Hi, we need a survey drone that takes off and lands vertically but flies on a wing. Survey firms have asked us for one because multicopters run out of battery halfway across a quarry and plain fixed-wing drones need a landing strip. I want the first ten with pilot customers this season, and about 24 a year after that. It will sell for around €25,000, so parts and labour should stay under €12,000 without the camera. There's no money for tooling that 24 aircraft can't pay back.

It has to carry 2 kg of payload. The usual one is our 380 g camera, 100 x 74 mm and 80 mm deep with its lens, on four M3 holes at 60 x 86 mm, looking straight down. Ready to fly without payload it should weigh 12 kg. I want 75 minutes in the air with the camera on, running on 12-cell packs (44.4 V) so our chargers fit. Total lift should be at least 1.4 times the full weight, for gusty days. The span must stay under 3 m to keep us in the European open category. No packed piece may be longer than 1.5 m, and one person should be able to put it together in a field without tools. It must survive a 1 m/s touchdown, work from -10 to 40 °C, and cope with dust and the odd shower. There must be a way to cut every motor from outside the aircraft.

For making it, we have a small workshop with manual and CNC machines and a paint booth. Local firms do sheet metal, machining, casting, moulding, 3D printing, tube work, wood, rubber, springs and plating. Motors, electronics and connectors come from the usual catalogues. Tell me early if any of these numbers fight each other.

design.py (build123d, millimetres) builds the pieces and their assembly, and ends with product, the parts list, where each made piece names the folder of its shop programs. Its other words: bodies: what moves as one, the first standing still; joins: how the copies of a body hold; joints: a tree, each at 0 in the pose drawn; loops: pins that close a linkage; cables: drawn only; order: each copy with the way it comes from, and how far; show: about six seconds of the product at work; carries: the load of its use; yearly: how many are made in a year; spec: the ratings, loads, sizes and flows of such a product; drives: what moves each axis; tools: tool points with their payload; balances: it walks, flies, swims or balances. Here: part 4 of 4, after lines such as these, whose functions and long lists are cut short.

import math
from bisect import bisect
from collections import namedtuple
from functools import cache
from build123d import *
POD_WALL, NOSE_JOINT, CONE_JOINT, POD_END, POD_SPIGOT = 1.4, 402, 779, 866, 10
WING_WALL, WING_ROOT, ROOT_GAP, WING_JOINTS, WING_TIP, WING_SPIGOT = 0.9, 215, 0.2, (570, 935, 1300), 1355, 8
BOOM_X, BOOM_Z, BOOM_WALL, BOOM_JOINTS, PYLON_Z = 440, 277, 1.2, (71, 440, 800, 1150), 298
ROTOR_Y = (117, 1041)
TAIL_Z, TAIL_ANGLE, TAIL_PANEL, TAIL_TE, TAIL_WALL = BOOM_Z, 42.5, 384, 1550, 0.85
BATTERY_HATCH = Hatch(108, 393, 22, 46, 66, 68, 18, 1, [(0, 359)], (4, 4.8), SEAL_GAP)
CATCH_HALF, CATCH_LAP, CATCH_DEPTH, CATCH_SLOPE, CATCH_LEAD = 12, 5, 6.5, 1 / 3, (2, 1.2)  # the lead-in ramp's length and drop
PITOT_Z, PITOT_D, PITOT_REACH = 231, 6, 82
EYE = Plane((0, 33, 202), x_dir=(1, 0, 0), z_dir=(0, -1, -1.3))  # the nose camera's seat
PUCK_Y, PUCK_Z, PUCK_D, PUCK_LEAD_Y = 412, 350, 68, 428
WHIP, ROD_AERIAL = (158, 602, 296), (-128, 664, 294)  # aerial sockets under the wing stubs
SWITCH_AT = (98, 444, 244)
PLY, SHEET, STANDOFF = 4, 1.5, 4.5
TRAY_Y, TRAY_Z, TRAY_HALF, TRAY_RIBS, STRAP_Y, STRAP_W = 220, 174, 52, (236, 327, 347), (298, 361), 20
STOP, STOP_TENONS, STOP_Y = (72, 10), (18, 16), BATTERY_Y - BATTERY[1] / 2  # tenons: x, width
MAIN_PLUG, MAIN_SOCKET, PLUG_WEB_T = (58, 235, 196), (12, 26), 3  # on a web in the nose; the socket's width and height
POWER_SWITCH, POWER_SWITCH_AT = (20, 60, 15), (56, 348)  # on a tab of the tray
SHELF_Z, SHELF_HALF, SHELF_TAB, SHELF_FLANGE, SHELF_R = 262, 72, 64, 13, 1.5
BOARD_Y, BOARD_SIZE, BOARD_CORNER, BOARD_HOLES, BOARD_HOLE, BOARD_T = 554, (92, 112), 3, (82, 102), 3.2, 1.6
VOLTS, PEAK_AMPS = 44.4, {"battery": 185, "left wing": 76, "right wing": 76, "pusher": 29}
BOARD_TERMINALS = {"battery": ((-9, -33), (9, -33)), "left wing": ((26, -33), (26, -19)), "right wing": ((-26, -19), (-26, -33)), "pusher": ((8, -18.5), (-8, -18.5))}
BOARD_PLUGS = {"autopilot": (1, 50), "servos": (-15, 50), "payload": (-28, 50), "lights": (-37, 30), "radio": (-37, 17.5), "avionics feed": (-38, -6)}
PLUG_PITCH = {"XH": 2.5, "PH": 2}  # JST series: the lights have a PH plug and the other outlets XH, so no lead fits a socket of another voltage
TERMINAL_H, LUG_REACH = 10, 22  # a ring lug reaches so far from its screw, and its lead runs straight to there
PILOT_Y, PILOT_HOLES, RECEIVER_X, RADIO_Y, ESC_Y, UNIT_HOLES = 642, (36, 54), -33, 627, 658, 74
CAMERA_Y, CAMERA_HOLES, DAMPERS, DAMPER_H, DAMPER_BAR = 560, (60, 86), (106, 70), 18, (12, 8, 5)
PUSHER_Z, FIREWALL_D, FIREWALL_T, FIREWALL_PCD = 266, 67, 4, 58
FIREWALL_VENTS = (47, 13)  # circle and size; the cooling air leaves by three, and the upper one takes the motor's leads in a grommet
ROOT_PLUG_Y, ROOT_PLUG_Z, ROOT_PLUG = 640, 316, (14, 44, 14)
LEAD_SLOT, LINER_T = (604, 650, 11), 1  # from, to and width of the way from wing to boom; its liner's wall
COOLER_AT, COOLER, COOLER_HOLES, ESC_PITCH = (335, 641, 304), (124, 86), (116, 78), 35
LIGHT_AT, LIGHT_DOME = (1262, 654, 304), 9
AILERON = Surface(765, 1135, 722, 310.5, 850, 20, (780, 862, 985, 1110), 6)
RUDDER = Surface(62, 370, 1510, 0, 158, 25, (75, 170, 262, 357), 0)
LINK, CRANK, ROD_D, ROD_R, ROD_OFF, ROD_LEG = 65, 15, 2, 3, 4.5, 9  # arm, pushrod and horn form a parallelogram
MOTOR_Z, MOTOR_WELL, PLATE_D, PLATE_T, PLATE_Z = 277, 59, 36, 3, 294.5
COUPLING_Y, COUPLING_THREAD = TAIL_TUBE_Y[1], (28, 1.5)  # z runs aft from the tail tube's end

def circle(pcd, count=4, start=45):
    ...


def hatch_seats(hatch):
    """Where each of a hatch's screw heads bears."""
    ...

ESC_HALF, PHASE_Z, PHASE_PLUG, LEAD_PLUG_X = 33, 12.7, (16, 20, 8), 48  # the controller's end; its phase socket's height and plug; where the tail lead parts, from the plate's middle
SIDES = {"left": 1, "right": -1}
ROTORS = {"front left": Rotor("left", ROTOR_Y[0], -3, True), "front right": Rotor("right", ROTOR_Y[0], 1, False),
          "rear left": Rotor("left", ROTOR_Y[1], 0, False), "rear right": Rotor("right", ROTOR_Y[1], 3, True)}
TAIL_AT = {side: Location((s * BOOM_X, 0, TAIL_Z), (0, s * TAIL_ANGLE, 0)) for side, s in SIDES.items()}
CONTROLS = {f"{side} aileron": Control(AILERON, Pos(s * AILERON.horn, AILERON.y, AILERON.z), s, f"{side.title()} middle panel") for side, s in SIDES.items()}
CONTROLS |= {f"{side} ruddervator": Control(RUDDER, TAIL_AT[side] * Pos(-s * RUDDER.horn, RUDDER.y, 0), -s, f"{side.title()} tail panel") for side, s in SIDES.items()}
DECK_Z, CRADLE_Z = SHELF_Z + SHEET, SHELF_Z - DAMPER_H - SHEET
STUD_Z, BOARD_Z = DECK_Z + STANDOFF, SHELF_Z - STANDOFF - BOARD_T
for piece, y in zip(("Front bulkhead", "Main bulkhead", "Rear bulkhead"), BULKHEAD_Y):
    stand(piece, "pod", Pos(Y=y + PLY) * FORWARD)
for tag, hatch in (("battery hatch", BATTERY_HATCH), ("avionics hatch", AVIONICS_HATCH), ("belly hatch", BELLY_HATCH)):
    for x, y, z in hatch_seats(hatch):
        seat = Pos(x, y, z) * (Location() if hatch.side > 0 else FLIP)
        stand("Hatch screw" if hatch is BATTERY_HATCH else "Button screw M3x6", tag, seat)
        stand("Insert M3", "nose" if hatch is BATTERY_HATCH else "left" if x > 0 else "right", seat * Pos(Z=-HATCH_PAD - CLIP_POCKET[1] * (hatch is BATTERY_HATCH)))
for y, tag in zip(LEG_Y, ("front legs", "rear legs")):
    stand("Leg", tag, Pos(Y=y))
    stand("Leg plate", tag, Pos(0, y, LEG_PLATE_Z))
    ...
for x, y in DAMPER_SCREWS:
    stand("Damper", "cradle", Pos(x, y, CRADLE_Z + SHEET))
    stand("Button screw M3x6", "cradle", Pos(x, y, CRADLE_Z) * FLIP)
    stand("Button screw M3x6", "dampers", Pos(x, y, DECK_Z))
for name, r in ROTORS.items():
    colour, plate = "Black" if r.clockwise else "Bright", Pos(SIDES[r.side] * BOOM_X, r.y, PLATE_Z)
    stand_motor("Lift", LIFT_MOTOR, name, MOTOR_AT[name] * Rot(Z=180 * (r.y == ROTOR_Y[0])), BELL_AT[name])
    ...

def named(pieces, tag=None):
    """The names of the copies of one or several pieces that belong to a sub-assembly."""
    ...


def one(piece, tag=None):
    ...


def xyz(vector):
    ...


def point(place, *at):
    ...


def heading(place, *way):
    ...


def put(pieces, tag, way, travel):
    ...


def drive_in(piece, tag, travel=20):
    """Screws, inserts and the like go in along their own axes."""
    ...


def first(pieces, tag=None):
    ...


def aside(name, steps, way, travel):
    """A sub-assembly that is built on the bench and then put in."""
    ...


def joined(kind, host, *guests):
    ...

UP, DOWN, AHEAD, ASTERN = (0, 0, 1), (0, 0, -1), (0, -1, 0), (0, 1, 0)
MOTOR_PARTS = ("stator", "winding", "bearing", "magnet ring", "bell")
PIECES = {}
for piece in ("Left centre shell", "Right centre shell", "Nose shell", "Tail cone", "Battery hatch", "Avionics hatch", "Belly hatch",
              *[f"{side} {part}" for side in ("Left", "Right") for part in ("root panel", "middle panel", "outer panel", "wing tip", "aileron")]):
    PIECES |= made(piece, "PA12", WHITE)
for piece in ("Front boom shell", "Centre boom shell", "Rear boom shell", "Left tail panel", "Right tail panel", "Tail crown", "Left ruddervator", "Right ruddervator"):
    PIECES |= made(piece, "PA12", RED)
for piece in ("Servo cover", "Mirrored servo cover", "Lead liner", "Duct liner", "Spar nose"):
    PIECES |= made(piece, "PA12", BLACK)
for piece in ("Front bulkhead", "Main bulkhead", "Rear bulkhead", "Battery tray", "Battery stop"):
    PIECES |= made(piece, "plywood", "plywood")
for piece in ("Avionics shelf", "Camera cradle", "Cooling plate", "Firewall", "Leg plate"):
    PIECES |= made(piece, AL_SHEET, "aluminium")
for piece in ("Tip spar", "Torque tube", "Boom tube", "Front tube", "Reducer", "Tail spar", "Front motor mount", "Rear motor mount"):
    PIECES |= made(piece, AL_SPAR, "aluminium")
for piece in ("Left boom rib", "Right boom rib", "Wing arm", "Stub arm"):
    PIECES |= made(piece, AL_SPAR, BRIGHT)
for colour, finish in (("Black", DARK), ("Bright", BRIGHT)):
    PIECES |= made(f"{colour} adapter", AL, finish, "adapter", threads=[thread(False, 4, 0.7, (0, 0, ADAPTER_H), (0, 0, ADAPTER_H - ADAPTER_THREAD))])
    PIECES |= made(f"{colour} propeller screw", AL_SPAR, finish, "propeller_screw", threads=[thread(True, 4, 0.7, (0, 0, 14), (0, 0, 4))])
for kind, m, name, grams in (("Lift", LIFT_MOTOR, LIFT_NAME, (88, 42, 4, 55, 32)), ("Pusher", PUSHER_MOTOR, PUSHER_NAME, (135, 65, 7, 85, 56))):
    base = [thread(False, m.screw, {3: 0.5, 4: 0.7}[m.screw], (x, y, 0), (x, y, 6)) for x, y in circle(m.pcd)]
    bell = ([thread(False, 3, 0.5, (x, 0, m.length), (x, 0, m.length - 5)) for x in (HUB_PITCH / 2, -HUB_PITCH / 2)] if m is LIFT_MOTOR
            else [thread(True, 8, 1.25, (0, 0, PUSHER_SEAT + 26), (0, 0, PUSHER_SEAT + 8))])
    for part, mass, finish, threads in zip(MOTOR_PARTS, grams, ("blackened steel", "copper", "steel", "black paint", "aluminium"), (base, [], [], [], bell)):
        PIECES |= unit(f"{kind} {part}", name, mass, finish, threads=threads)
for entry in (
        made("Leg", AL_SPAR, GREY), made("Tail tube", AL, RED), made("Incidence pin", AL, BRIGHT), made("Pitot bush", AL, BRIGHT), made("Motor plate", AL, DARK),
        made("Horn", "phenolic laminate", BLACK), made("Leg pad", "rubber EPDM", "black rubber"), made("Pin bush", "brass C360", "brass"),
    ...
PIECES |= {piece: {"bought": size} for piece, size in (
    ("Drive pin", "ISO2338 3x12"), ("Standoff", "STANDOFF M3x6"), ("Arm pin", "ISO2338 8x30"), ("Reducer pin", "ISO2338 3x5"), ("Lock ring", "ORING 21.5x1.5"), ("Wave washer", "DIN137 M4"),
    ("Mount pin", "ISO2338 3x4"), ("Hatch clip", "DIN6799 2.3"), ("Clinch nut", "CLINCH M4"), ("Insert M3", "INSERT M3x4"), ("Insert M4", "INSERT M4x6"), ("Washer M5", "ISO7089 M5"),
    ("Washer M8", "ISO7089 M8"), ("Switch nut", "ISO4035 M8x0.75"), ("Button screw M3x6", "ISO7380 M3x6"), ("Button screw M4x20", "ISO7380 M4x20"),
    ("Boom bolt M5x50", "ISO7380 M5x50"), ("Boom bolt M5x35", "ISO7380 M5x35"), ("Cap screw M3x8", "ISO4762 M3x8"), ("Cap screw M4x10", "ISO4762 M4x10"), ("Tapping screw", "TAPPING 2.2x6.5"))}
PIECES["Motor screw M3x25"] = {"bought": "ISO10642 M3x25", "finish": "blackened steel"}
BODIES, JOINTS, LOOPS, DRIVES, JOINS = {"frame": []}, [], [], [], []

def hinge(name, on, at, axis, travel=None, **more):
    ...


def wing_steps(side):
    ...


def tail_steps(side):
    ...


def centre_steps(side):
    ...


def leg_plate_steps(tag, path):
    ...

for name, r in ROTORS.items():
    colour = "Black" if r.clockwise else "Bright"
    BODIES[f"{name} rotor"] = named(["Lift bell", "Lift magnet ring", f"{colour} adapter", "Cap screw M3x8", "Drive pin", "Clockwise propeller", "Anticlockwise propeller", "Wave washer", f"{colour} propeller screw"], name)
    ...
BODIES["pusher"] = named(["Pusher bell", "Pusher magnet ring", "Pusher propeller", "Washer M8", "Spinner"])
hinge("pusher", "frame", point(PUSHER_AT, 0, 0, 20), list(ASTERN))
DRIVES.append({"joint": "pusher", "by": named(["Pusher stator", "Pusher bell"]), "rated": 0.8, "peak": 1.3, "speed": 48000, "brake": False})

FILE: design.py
for name, (surface, at, hand, panel) in CONTROLS.items():
    axis, forks = heading(at, 1, 0, 0), zip(named("Hinge fork", name), surface.hinges)
    BODIES |= {name: named([name.capitalize(), "Horn", "Hinge tongue"], name), f"{name} servo": named("Servo arm", name), f"{name} rod": named(["Pushrod", "Keeper"], name)}
    hinge(f"{name} servo", "frame", point(at, 0, -LINK, 0), axis, surface.travel)
    hinge(f"{name} rod", f"{name} servo", point(at, 0, -LINK, -CRANK), axis)
    hinge(name, "frame", point(at, 0, 0, 0), axis)
    LOOPS.append({"between": [f"{name} rod", name], "at": point(at, 0, 0, -CRANK), "axis": axis})
    DRIVES.append({"joint": f"{name} servo", "by": named(["Servo", "Servo arm"], name), "rated": 0.6, "peak": 1.0, "speed": 400, "brake": False})
    JOINS += (joined("glue", one(name.capitalize()), named(["Horn", "Hinge tongue"], name)) + joined("press", one("Pushrod", name), named("Keeper", name))
              + [[fork, one(panel.replace("middle", "outer") if x > WING_JOINTS[1] else panel), "glue"] for fork, x in forks])

for side in SIDES:
    Side, shell = side.title(), one(f"{side.title()} centre shell")
    JOINS += (joined("glue", shell, named(["Front bulkhead", "Main bulkhead", "Rear bulkhead", "Spar sleeve", "Nose shell", "Tail cone", "Satellite puck", "Avionics hatch seal"]), named(["Pin bush", "Aerial socket"], side))
              + joined("press", shell, named("Insert M3", side)) + joined("glue", shell, named("Leg plate", "rear legs"), named("Leg pad", "rear legs")[side == "right"])
              + joined("glue", one(f"{Side} root panel"), named([f"{Side} boom rib", "Incidence pin", f"{Side} middle panel"], side)) + joined("glue", one("Main spar", side), named(["Spar nose", f"{Side} boom rib", "Wing arm"], side))
              + joined("glue", one("Torque tube", side), named([f"{Side} boom rib", "Wing arm"], side)) + joined("press", one("Wing arm", side), named("Arm pin", side)) + joined("glue", "Spar sleeve-1", named("Stub arm", side))
              + joined("press", one(f"{Side} root panel"), named("Insert M4", f"{side} wing"))
              + joined("glue", one(f"{Side} middle panel"), named(["Tip spar", f"{Side} outer panel"], side))
              + joined("glue", one(f"{Side} outer panel"), named([f"{Side} wing tip", f"{Side} light"], side))
              + joined("press", one("Cooling plate", side), named("Standoff", side)) + joined("glue", one("Cooling plate", side), named("Lead socket", side))
              + joined("glue", one("Boom tube", side), named(["Boom anchor", "Reducer", "Centre boom shell", "Rear boom shell"], side)) + joined("glue", one(f"{Side} boom rib"), named("Rib grommet", side))
              + joined("glue", one("Front tube", side), named(["Reducer", "Front boom shell", "Centre boom shell"], side)) + joined("press", one("Reducer", side), named("Reducer pin", side))
              + joined("glue", one("Centre boom shell", side), named(["Front boom shell", "Rear boom shell", "Lead liner"], side))
              + joined("glue", one("Tail tube", side), named(["Rear boom shell", "Rear motor mount", "Coupling sleeve"], side))
              + joined("glue", one("Coupling sleeve", side), named("Tail socket", side)) + joined("glue", one("Coupling spigot", side), named("Tail plug", side))
              + joined("glue", one(f"{Side} tail panel"), named(["Coupling spigot", "Tail spar"], side), "Tail crown-1"))
JOINS += (joined("glue", "Right centre shell-1", "Left centre shell-1", named("Aerial socket", "rod"))
          + joined("glue", "Nose shell-1", named(["Pitot bush", "Airspeed sensor", "Nose camera", "Battery tray", "Battery socket", "Battery hatch seal"]), named(["Leg plate", "Leg pad"], "front legs")) + joined("glue", "Pitot bush-1", "Pitot tube-1")
          + joined("press", "Nose shell-1", named("Insert M3", "nose")) + joined("press", "Tail cone-1", named("Insert M3", "cone"))
          + joined("glue", "Front bulkhead-1", "Battery tray-1") + joined("glue", "Main bulkhead-1", "Battery tray-1", named("Battery pad"))
          + joined("glue", "Avionics shelf-1", "Main bulkhead-1", "Rear bulkhead-1", "Control receiver-1")
          + joined("press", "Avionics shelf-1", named("Standoff", "shelf")) + joined("press", "Camera cradle-1", named("Standoff", "cradle"))
          + joined("tie", "Battery-1", named("Battery strap")) + joined("glue", "Battery tray-1", "Battery stop-1", "Power switch-1", named("Battery strap"))
          + joined("glue", "Belly hatch-1", "Camera window-1") + joined("glue", "Firewall-1", "Lead grommet-1"))
JOINS += [[liner, anchor, "glue"] for liner, anchor in zip(named("Duct liner"), named("Boom anchor"))]
JOINS += [[phase, controller, "press"] for phase, controller in zip(named("Phase plug"), named("Speed controller"))]
JOINS += [join for tag in ("front legs", "rear legs") for join in joined("press", one("Leg plate", tag), named("Clinch nut", tag))]

CORE = (first("Avionics shelf") + drive_in("Standoff", "shelf") + put("Damper", None, DOWN, 10) + drive_in("Button screw M3x6", "dampers")
        + put("Main bulkhead", None, AHEAD, 15) + put("Battery pad", None, AHEAD, 10) + put("Rear bulkhead", None, ASTERN, 15))
# The shelf's boards and units go into the closed pod through a hatch, and come out the same way; the power board's terminals lie under the avionics hatch
AVIONICS = ([{"put": ["Control receiver-1"], "path": [[0, 0, 15], [-RECEIVER_X, 0, 0], [0, 0, 90]]}, {"put": ["Power switch-1"], "path": [[0, 0, 5], [-POWER_SWITCH_AT[0], -40, 0], [0, 0, 180]]}]
            + put("Autopilot", None, UP, 100) + put(["Power board", "Speed controller", "Data radio"], "shelf", DOWN, 140) + drive_in("Button screw M3x6", "shelf", 130)
            + [{"put": named("Phase plug", "shelf"), "path": [[-7, 0, 0], [0, 0, -14], [20, 0, 0], [0, 0, -110]]}]
            + aside("cradle", first("Camera cradle") + drive_in("Standoff", "cradle"), DOWN, 110) + drive_in("Button screw M3x6", "cradle", 110))
NOSE = (first("Nose shell") + drive_in("Insert M3", "nose", 10) + leg_plate_steps("front legs", [[0, 0, 60], [0, 100, 0]]) + drive_in("Pitot bush", "pod") + drive_in("Pitot tube", "pod", 60)
        + drive_in("Nose camera", "pod") + [{"put": ["Battery socket-1"], "path": [[0, -25, 0], [-MAIN_PLUG[0], 0, 0], [0, 0, 160]]}] + [{"put": ["Airspeed sensor-1"], "path": [[0, 0, 25], [0, 360, 0]]}])
PUSHER = first("Firewall") + put("Lead grommet", None, AHEAD, 10) + put([f"Pusher {part}" for part in MOTOR_PARTS], None, ASTERN, 20) + drive_in("Cap screw M4x10", "pusher")
HATCH = first("Battery hatch") + drive_in("Hatch screw", "battery hatch") + put("Hatch clip", None, (-1, 0, 0), 10)
# The propellers go on before the battery goes in
ORDER = (centre_steps("left") + put("Spar sleeve", None, (-1, 0, 0), 240) + aside("core", CORE, (-1, 0, 0), 110)
         + put("Front bulkhead", None, (-1, 0, 0), 110)
         + aside("right half", centre_steps("right"), (-1, 0, 0), 240) + [step for side, s in SIDES.items() for step in put("Stub arm", side, (s, 0, 0), 25)] + leg_plate_steps("rear legs", [[0, 0, 80], [0, 80, 0]])
         + put("Battery tray", None, AHEAD, 90) + put("Battery stop", None, UP, 10) + aside("nose", NOSE, AHEAD, 200)
         + aside("cone", first("Tail cone") + drive_in("Insert M3", "cone", 10), ASTERN, 20) + put("Leg pad", None, DOWN, 15) + put("Leg", None, DOWN, 20) + drive_in("Button screw M4x20", "legs", 25)
         + aside("pusher drive", PUSHER, ASTERN, 20) + drive_in("Cap screw M3x8", "firewall", 70) + put(["Satellite puck", "Battery hatch seal", "Avionics hatch seal"], None, UP, 10)
         + [step for side, s in SIDES.items() for step in aside(f"{side} wing", wing_steps(side), (s, 0, 0), 230) + drive_in("Wing lock", side, 30)]
         + aside("tail", first("Tail crown") + tail_steps("left") + tail_steps("right"), ASTERN, 50)
         + put(["Whip aerial", "Control aerial"], None, DOWN, 15) + AVIONICS + put("Survey camera", None, DOWN, 110) + drive_in("Button screw M3x6", "camera", 100)
         + put("Avionics hatch", None, UP, 20) + drive_in("Button screw M3x6", "avionics hatch")
         + aside("glazed hatch", first("Belly hatch") + put("Camera window", None, UP, 10), DOWN, 30) + drive_in("Button screw M3x6", "belly hatch")
         + put(["Clockwise propeller", "Anticlockwise propeller"], None, DOWN, 15) + put("Wave washer", None, DOWN, 10) + put(["Black propeller screw", "Bright propeller screw"], None, DOWN, 20)
         + put("Pusher propeller", None, ASTERN, 35) + put("Washer M8", None, ASTERN, 20) + put("Spinner", None, ASTERN, 20)
         + [{"put": ["Battery-1"], "path": [[0, 0, STOP[1] + 0.5], [0, -110, 0], [0, 0, 180]]}, {"put": named("Battery strap"), "in_place": "tied"}]
         + [{"put": ["Battery plug-1"], "path": [[0, -12, 0], [-30, 0, 0], [0, 0, 160]]}, {"group": "front hatch", "steps": HATCH},
            {"put": ["@front hatch"], "turn": {"at": [0, BATTERY_HATCH.y0, hatch_seats(BATTERY_HATCH)[0][2] - 4], "axis": [1, 0, 0], "angle": 1.7}, "path": [[0, CATCH_LAP, CATCH_LAP * CATCH_SLOPE], [0, 0, 40]]}])


def cable(d, finish, *corners):
    """A cable on the frame along straight runs, with bends of a little over three diameters' radius."""
    corners = [Vector(c) for c in corners]
    ways = [(b - a).normalized() for a, b in zip(corners, corners[1:])]
    through = [(corners[0], ways[0])]
    for corner, before, after in zip(corners[1:], ways, ways[1:]):
        reach = 3.2 * d * math.tan(math.radians(before.get_angle(after)) / 2)
        through += [(corner - before * reach, before), (corner + after * reach, after)]
    return {"d": d, "finish": f"{finish} rubber", "through": [["frame", xyz(p), xyz(way)] for p, way in [*through, (corners[-1], ways[-1])]]}


def twisted(d, corners, start, end, turns):
    """The plus and the minus lead of a pair, twisted about a path of straight runs.
    start, end: half the way from minus to plus at that end, and the length that stays untwisted; the leads close up within ten diameters of each end."""
    path = Wire(FilletPolyline(*corners, radius=4.5 * d).edges())
    count = round(path.length / (1.5 * d))
    runs, ways, sides = [path.length * k / count for k in range(count + 1)], [path.tangent_at(k / count) for k in range(count + 1)], [Vector(start[0])]
    for way in ways:
        sides.append((sides[-1] - way * sides[-1].dot(way)).normalized())
    twist = 360 * turns + sides[-1].get_signed_angle(Vector(end[0]), ways[-1])

    def ease(share):
        return (1 - math.cos(math.pi * min(max(share, 0), 1))) / 2

    leads = {"red": [], "black": []}
    for run, way, side in zip(runs, ways, sides[1:]):
        free = (run - start[1], path.length - run - end[1])
        half = d / 2 + sum((Vector(spread).length - d / 2) * max(1 - room / (10 * d), 0) ** 2 for (spread, _), room in zip((start, end), (run, path.length - run)))
        offset = side.rotate(Axis((0, 0, 0), way), twist * ease(free[0] / sum(free))) * half
        for points, sign in zip(leads.values(), (1, -1)):
            points.append(path.position_at(run / path.length) + offset * sign)
    return [{"d": d, "finish": f"{colour} rubber", "through": [["frame", xyz(p), xyz((b - a).normalized())] for a, p, b in zip([points[0], *points], points, [*points[1:], points[-1]])]}
            for colour, points in leads.items()]


def lugs(name):
    """The middle between the ring lugs on two terminals of the power board, and the end of a pair that lies on them."""
    plus, minus = (Vector(x, BOARD_Y + y, LUG_Z) for x, y in BOARD_TERMINALS[name])
    return (plus + minus) / 2, ((plus - minus) / 2, LUG_REACH)


def plug(name, z, aside=0.0):
    x, y = BOARD_PLUGS[name]
    return x, BOARD_Y + y + aside, z


# The supply and its leads
# The latching arming switch on the pod's side opens and closes the power switch, and so cuts all five drives whatever the autopilot does.
# The power switch's Hall sensor gives the autopilot the battery's current.
#   44.4 V, switched: 10 AWG pairs through each root connector (76 A) and 12 AWG pairs to two 60 A controllers a side, each with three 12 AWG leads to its lift motor (38 A in, 40 A a phase);
#           a 12 AWG pair to the pusher's controller on the shelf, and three 12 AWG leads through the firewall's grommet (29 A in, 31 A a phase).
#   44.4 V, unswitched, 5 A: four converters, each behind a 2 A fuse.
#   5 V, 3 A, twice: autopilot, and through it the satellite puck, airspeed sensor and control receiver.
#   6 V, 5 A: the autopilot's servo rail, and by the wing looms the four servos; the looms also carry the lift controllers' signals.
#   12 V, 3 A: the survey camera (0.5 A), the radio (0.9 A), and by a pair to each root connector the navigation lights (0.1 A).
# The autopilot fires the survey camera by distance, and logs each exposure that it reports, over the trigger lead.
# The boom comes off at the phase plugs and the lead plug, which pass one by one through the opening in its seat; a lift motor comes off at the bullet plugs in its leads.
# A signal cable of several cores is one line; sleeves, ties, lugs, bullet plugs and the small plugs at units and servos are left undrawn
PILOT_TOP, PLUG_TOP = STUD_Z + 20, BOARD_Z + BOARD_T + 6
LUG_Z, PHASE_PITCH, PHASES = BOARD_Z + BOARD_T + TERMINAL_H + 2, 4.5, ((-1, "red"), (0, "yellow"), (1, "black"))
(MAIN_X, MAIN_Y, MAIN_Z), (SWITCH_X, SWITCH_Y), SWITCH_TOP = MAIN_PLUG, POWER_SWITCH_AT, TRAY_Z + PLY + POWER_SWITCH[2]
SWITCH_ENDS, SWITCH_Z = (SWITCH_Y - POWER_SWITCH[1] / 2, SWITCH_Y + POWER_SWITCH[1] / 2), SWITCH_TOP - POWER_SWITCH[2] / 2
UPRIGHT, LEVEL, (INLET, INLET_LUGS), (PUSHER_FEED, PUSHER_LUGS) = ((0, 0, 5), 4), ((4, 0, 0), 4), lugs("battery"), lugs("pusher")
CABLES = [*twisted(5.5, [(5, STOP_Y, MAIN_Z), (5, MAIN_Y - 60, MAIN_Z), (MAIN_X, MAIN_Y - 60, MAIN_Z), (MAIN_X, MAIN_Y - 30, MAIN_Z)], UPRIGHT, UPRIGHT, 1),  # pack to plug
          *twisted(5.5, [(MAIN_X, MAIN_Y + 18, MAIN_Z), (MAIN_X, MAIN_Y + 30, MAIN_Z), (SWITCH_X, SWITCH_ENDS[0] - 12, SWITCH_Z), (SWITCH_X, SWITCH_ENDS[0], SWITCH_Z)], UPRIGHT, LEVEL, 0),  # socket to switch
          *twisted(5.5, [(SWITCH_X, SWITCH_ENDS[1], SWITCH_Z), (SWITCH_X, 392, SWITCH_Z), (61, 420, 189), (54, 483, 197), (0, 482, 212), (0, 479, LUG_Z), INLET], LEVEL, INLET_LUGS, -2),  # switch to board
          *twisted(4, [PUSHER_FEED, (0, 576, LUG_Z), (28, 602, 282), (55, ESC_Y, 294), (55, ESC_Y, 253), (ESC_HALF, ESC_Y, 253)], PUSHER_LUGS, ((0, 4, 0), 4), 1)]  # board to the pusher's controller
for k, colour in PHASES:
    y, z = ESC_Y + k * PHASE_PITCH, SHELF_Z - PHASE_Z
    x, up = circle(4.8, 3, 210)[k + 1]  # the three leads lie together in the grommet
    low, high = 218 + k * PHASE_PITCH, PUSHER_Z + FIREWALL_VENTS[0] / 2 + up
    CABLES += [cable(4, colour, (-ESC_HALF - PHASE_PLUG[0], y, z), (-63, y, z), (-63, y, low), (-30 + 2 * x, 702, low), (2 * x, 760, 238 + 2 * up), (x, 840 - up, high), (x, POD_END + FIREWALL_T, high))]
for side, s in SIDES.items():
    def half(*corners):
        return [(s * x, y, z) for x, y, z in corners]

    root, stub, (cooler, middle, floor) = WING_ROOT + ROOT_GAP + ROOT_PLUG[0], WING_ROOT - ROOT_PLUG[0], COOLER_AT
    outlet, outlet_lugs = lugs(f"{side} wing")
    CABLES += twisted(4.5, [outlet, *half((76, outlet.Y, LUG_Z), (66, 590, 288), (62, 630, ROOT_PLUG_Z), (stub, 630, ROOT_PLUG_Z))], outlet_lugs, ((0, 4, 0), 4), 2)  # board to wing
    for way, motor, start in ((-1, ROTOR_Y[0], 625), (1, ROTOR_Y[1], 655)):
        y = middle + way * ESC_PITCH / 2
        CABLES += [cable(d, colour, *half((root, start + k * PHASE_PITCH, z), (262, start + k * PHASE_PITCH, z), (286, y + 9 * k, z), (cooler - ESC_HALF, y + 9 * k, z)))
                   for k, d, colour, z in ((-1, 4, "red", 313), (0, 2, "white", 315), (1, 4, "black", 313))]  # a controller's supply and signal
        for k, colour in PHASES:
            drop, level, lane = sum(LEAD_SLOT[:2]) / 2 + way * 11 + k * PHASE_PITCH, BOOM_Z - 3.4 + way * k * PHASE_PITCH, BOOM_X + 4.2 * way * k
            start, end = (cooler + ESC_HALF + PHASE_PLUG[0], y + k * PHASE_PITCH, floor + PHASE_Z), (lane, motor - way * 29, MOTOR_Z - 2.3)
            CABLES += [cable(4, colour, *half(start, Vector(start) + (5, 0, 0), (BOOM_X - 19, drop, start[2]), (BOOM_X, drop, start[2]), (BOOM_X, drop, level), (BOOM_X, 610 + way * 90, level),
                                              (lane, 610 + way * 115, (level + end[2]) / 2), (lane, 610 + way * 150, end[2]), end))]  # to a lift motor
    CABLES += [
        cable(4, "grey", *half((12, 650, PILOT_TOP), (12, 650, ROOT_PLUG_Z), (stub, 650, ROOT_PLUG_Z))),  # wing loom
        cable(3, "orange", *half((root, middle, 312), (262, middle, 312), (286, middle, floor + 4.5), (cooler + LEAD_PLUG_X - 12, middle, floor + 4.5))),  # to the lead socket
        cable(3, "orange", *half((cooler + LEAD_PLUG_X + 8, middle, floor + 4.5), (400, middle, floor + 4.5), (420, 627, 308), (BOOM_X - 2.6, 627, 308), (BOOM_X - 2.6, 627, 291),
                                 (BOOM_X - 5, 627, 275), (BOOM_X - 5, 705, 275), (BOOM_X - 5, 740, 282), (BOOM_X, 840, 280), (BOOM_X, 1090, 280), (BOOM_X, 1150, TAIL_Z), (BOOM_X, COUPLING_Y - 36, TAIL_Z))),  # to the tail
        cable(3, "orange", *[point(TAIL_AT[side], -s * u, y, z) for u, y, z in ((0, COUPLING_Y - 6, 0), (0, 1428, 0), (RUDDER.horn - 35, 1428, 0))]),  # tail servo
        cable(3, "orange", *half((root, 641, 320), (280, 637.5, 321.3), (470, 637.5, 321.3), (780, 640, 314), (AILERON.horn - 35, 640, 313))),  # aileron servo
        cable(2, "grey", *half((root, 636, 321), (280, 635.2, 323.2), (470, 635.2, 323.2), (780, 635, 320), (860, 645, 319), (1120, 672, 313), (1235, 668, 316), (*LIGHT_AT[:2], 315.5), (*LIGHT_AT[:2], LIGHT_AT[2] + 5))),  # light
        cable(2.5, "black", *half((30, RADIO_Y - 10, 252), (51, RADIO_Y - 5, 252), (51, RADIO_Y - 5, 300), (51, 606, 318), (100, 606, 316), (*WHIP[:2], 316), (*WHIP[:2], WHIP[2] + 9))),  # coax
        cable(3, "clear", (1.6 * s, 34, PITOT_Z), (1.6 * s, 44, PITOT_Z), (5 * s, 74, PITOT_Z), (5 * s, 74, 210))]  # pitot hose

CABLES += [
    cable(2.5, "white", (SWITCH_AT[0] - 17.5, *SWITCH_AT[1:]), (68, *SWITCH_AT[1:]), (68, 405, SWITCH_AT[2]), (SWITCH_X, SWITCH_Y, 215), (SWITCH_X, SWITCH_Y, SWITCH_TOP)),  # arming switch
    cable(2.5, "white", (SWITCH_X + 5, 366, SWITCH_TOP), (SWITCH_X + 5, 366, 206), (64, 420, 206), (56, 483, 214), (17, 483, 240), (17, 483, 284), (-7, 530, 288), (-7, PILOT_Y - 19, 285)),  # battery current
    cable(3, "red", (SWITCH_X, 372, SWITCH_TOP), (SWITCH_X, 372, 205), (60, 420, 199), (54, 490, 206), (-18, 492, 226), (-18, 484, 284), (-38, 515, 284), plug("avionics feed", 284), plug("avionics feed", PLUG_TOP + 2)),
    cable(3, "red", plug("radio", PLUG_TOP), plug("radio", 278), (-57, 585, 279), (-57, 628, 277), (-57, 628, 250.5), (-30, 628, 250.5)),  # radio's supply
    cable(3, "white", plug("autopilot", PLUG_TOP), plug("autopilot", 300), (-2, 630, 300), (-2, 630, PILOT_TOP)),
    cable(3, "white", plug("servos", PLUG_TOP), plug("servos", 300), (-10, 630, 300), (-10, 630, PILOT_TOP)),
    cable(3, "white", plug("payload", PLUG_TOP), plug("payload", 274), (-80, 602, 274), (-80, 590, 228), (-50, 590, 228)),  # survey camera's supply
    cable(2.5, "white", (21, 626, 272), (30, 626, 272), (48, 606, 272), (80, 602, 272), (80, 590, 228), (50, 590, 228)),  # its trigger lead
    cable(2.5, "grey", plug("lights", PLUG_TOP, -PLUG_PITCH["PH"]), plug("lights", 294, -PLUG_PITCH["PH"]), (30, 594, 294), (40, 642, ROOT_PLUG_Z - 5), (80, 642, ROOT_PLUG_Z), (stub, 642, ROOT_PLUG_Z)),
    cable(2.5, "grey", plug("lights", PLUG_TOP, PLUG_PITCH["PH"]), plug("lights", 294, PLUG_PITCH["PH"]), (-40, 642, ROOT_PLUG_Z - 5), (-80, 642, ROOT_PLUG_Z), (-stub, 642, ROOT_PLUG_Z)),
    cable(4, "black", (0, PUCK_LEAD_Y, PUCK_Z), (0, PUCK_LEAD_Y, 324.5), (0, 500, 324.5), (0, 550, 300), (7, 600, 300), (6, 638, 304), (6, 638, PILOT_TOP)),  # satellite puck
    cable(3, "white", (-ESC_HALF, ESC_Y + 8, 257.5), (-52, ESC_Y + 8, 257.5), (-52, ESC_Y + 8, 284), (-19, 657, 284)),  # pusher's signal
    cable(3, "white", (-30, RADIO_Y + 11, 252), (-52, RADIO_Y + 13, 252), (-52, RADIO_Y + 13, 282), (-19, 643, 282)),  # radio's data
    cable(3, "white", (-6, 84, 205), (-6, 110, 205), (-56, 220, 240), (-68, 400, 268), (-68, 425, 268), (-52, 470, 280), (-47, 600, 282), (-30, 636, 283), (-19, 636, 283)),  # airspeed sensor
    cable(2.5, "white", EYE.origin - EYE.z_dir * 11, EYE.origin - EYE.z_dir * 22, (-20, 68, 224), (-52, 220, 248), (-64, 400, 275), (-64, 425, 275), (-50, 470, 286), (-46, 600, 287), (-50, 634, 287), (-50, 634, 250.5), (-30, 633, 250.5)),  # nose camera to the radio
    cable(3, "white", (RECEIVER_X, 650, DECK_Z + 8), (RECEIVER_X, 650, 284), (-19, 650, 284)),  # receiver's data
    cable(2, "black", (RECEIVER_X, PILOT_Y + 15, 268), (RECEIVER_X, 680, 268), (-50, 680, 296), (-95, ROD_AERIAL[1], 313), (*ROD_AERIAL[:2], 313), (*ROD_AERIAL[:2], ROD_AERIAL[2] + 9))]  # receiver's coax

SERVOS = {f"{name} servo": control.surface.travel for name, control in CONTROLS.items()}


def spin(turns):
    return {f"{name} rotor": 360 * turns for name in ROTORS}


def steer(roll, pitch):
    """Shares of full aileron and full elevator."""
    return {name: travel * (pitch if "ruddervator" in name else roll * (1 if "left" in name else -1)) for name, travel in SERVOS.items()}


product = {
    "name": "VTOL fixed-wing survey drone",
    "yearly": 24,
    "balances": True,
    "pieces": PIECES,
    "bodies": BODIES,
    "joins": JOINS,
    "joints": JOINTS,
    "loops": LOOPS,
    "drives": DRIVES,
    # The payload is whatever hangs on the cradle, the camera included
    "tools": [{"on": "Camera cradle-1", "at": [0, CAMERA_Y, 210], "payload_kg": 2}],
    "carries": [{"on": ["Camera cradle-1"], "newtons": 20}],
    "cables": CABLES,
    "order": ORDER,
    "show": [{"move": spin(4), "seconds": 1.6, "steady": True},  # climb on the rotors
             {"move": {**spin(7), "pusher": 1080, **steer(0, 0.4)}, "seconds": 1.2, "steady": True},  # transition
             {"move": {"pusher": 2160, **steer(1, -1)}, "seconds": 1, "steady": True},  # turn onto a survey line
             {"move": {"pusher": 3240, **steer(-1, 1)}, "seconds": 1, "steady": True},
             {"move": {**spin(10), "pusher": 3600, **steer(0, 0)}, "seconds": 1.4, "steady": True}],  # back to the hover
    "spec": {"size": [2 * WING_TIP, TAIL_TE + PITOT_REACH, None], "grams": 12000, "volts": VOLTS,
             "loads": [{"on": one(f"{end} motor mount", "left"), "newtons": 60, "way": list(UP), "at": [BOOM_X, y, MOTOR_Z]} for end, y in zip(("Front", "Rear"), ROTOR_Y)]},  # a rotor's full thrust
}
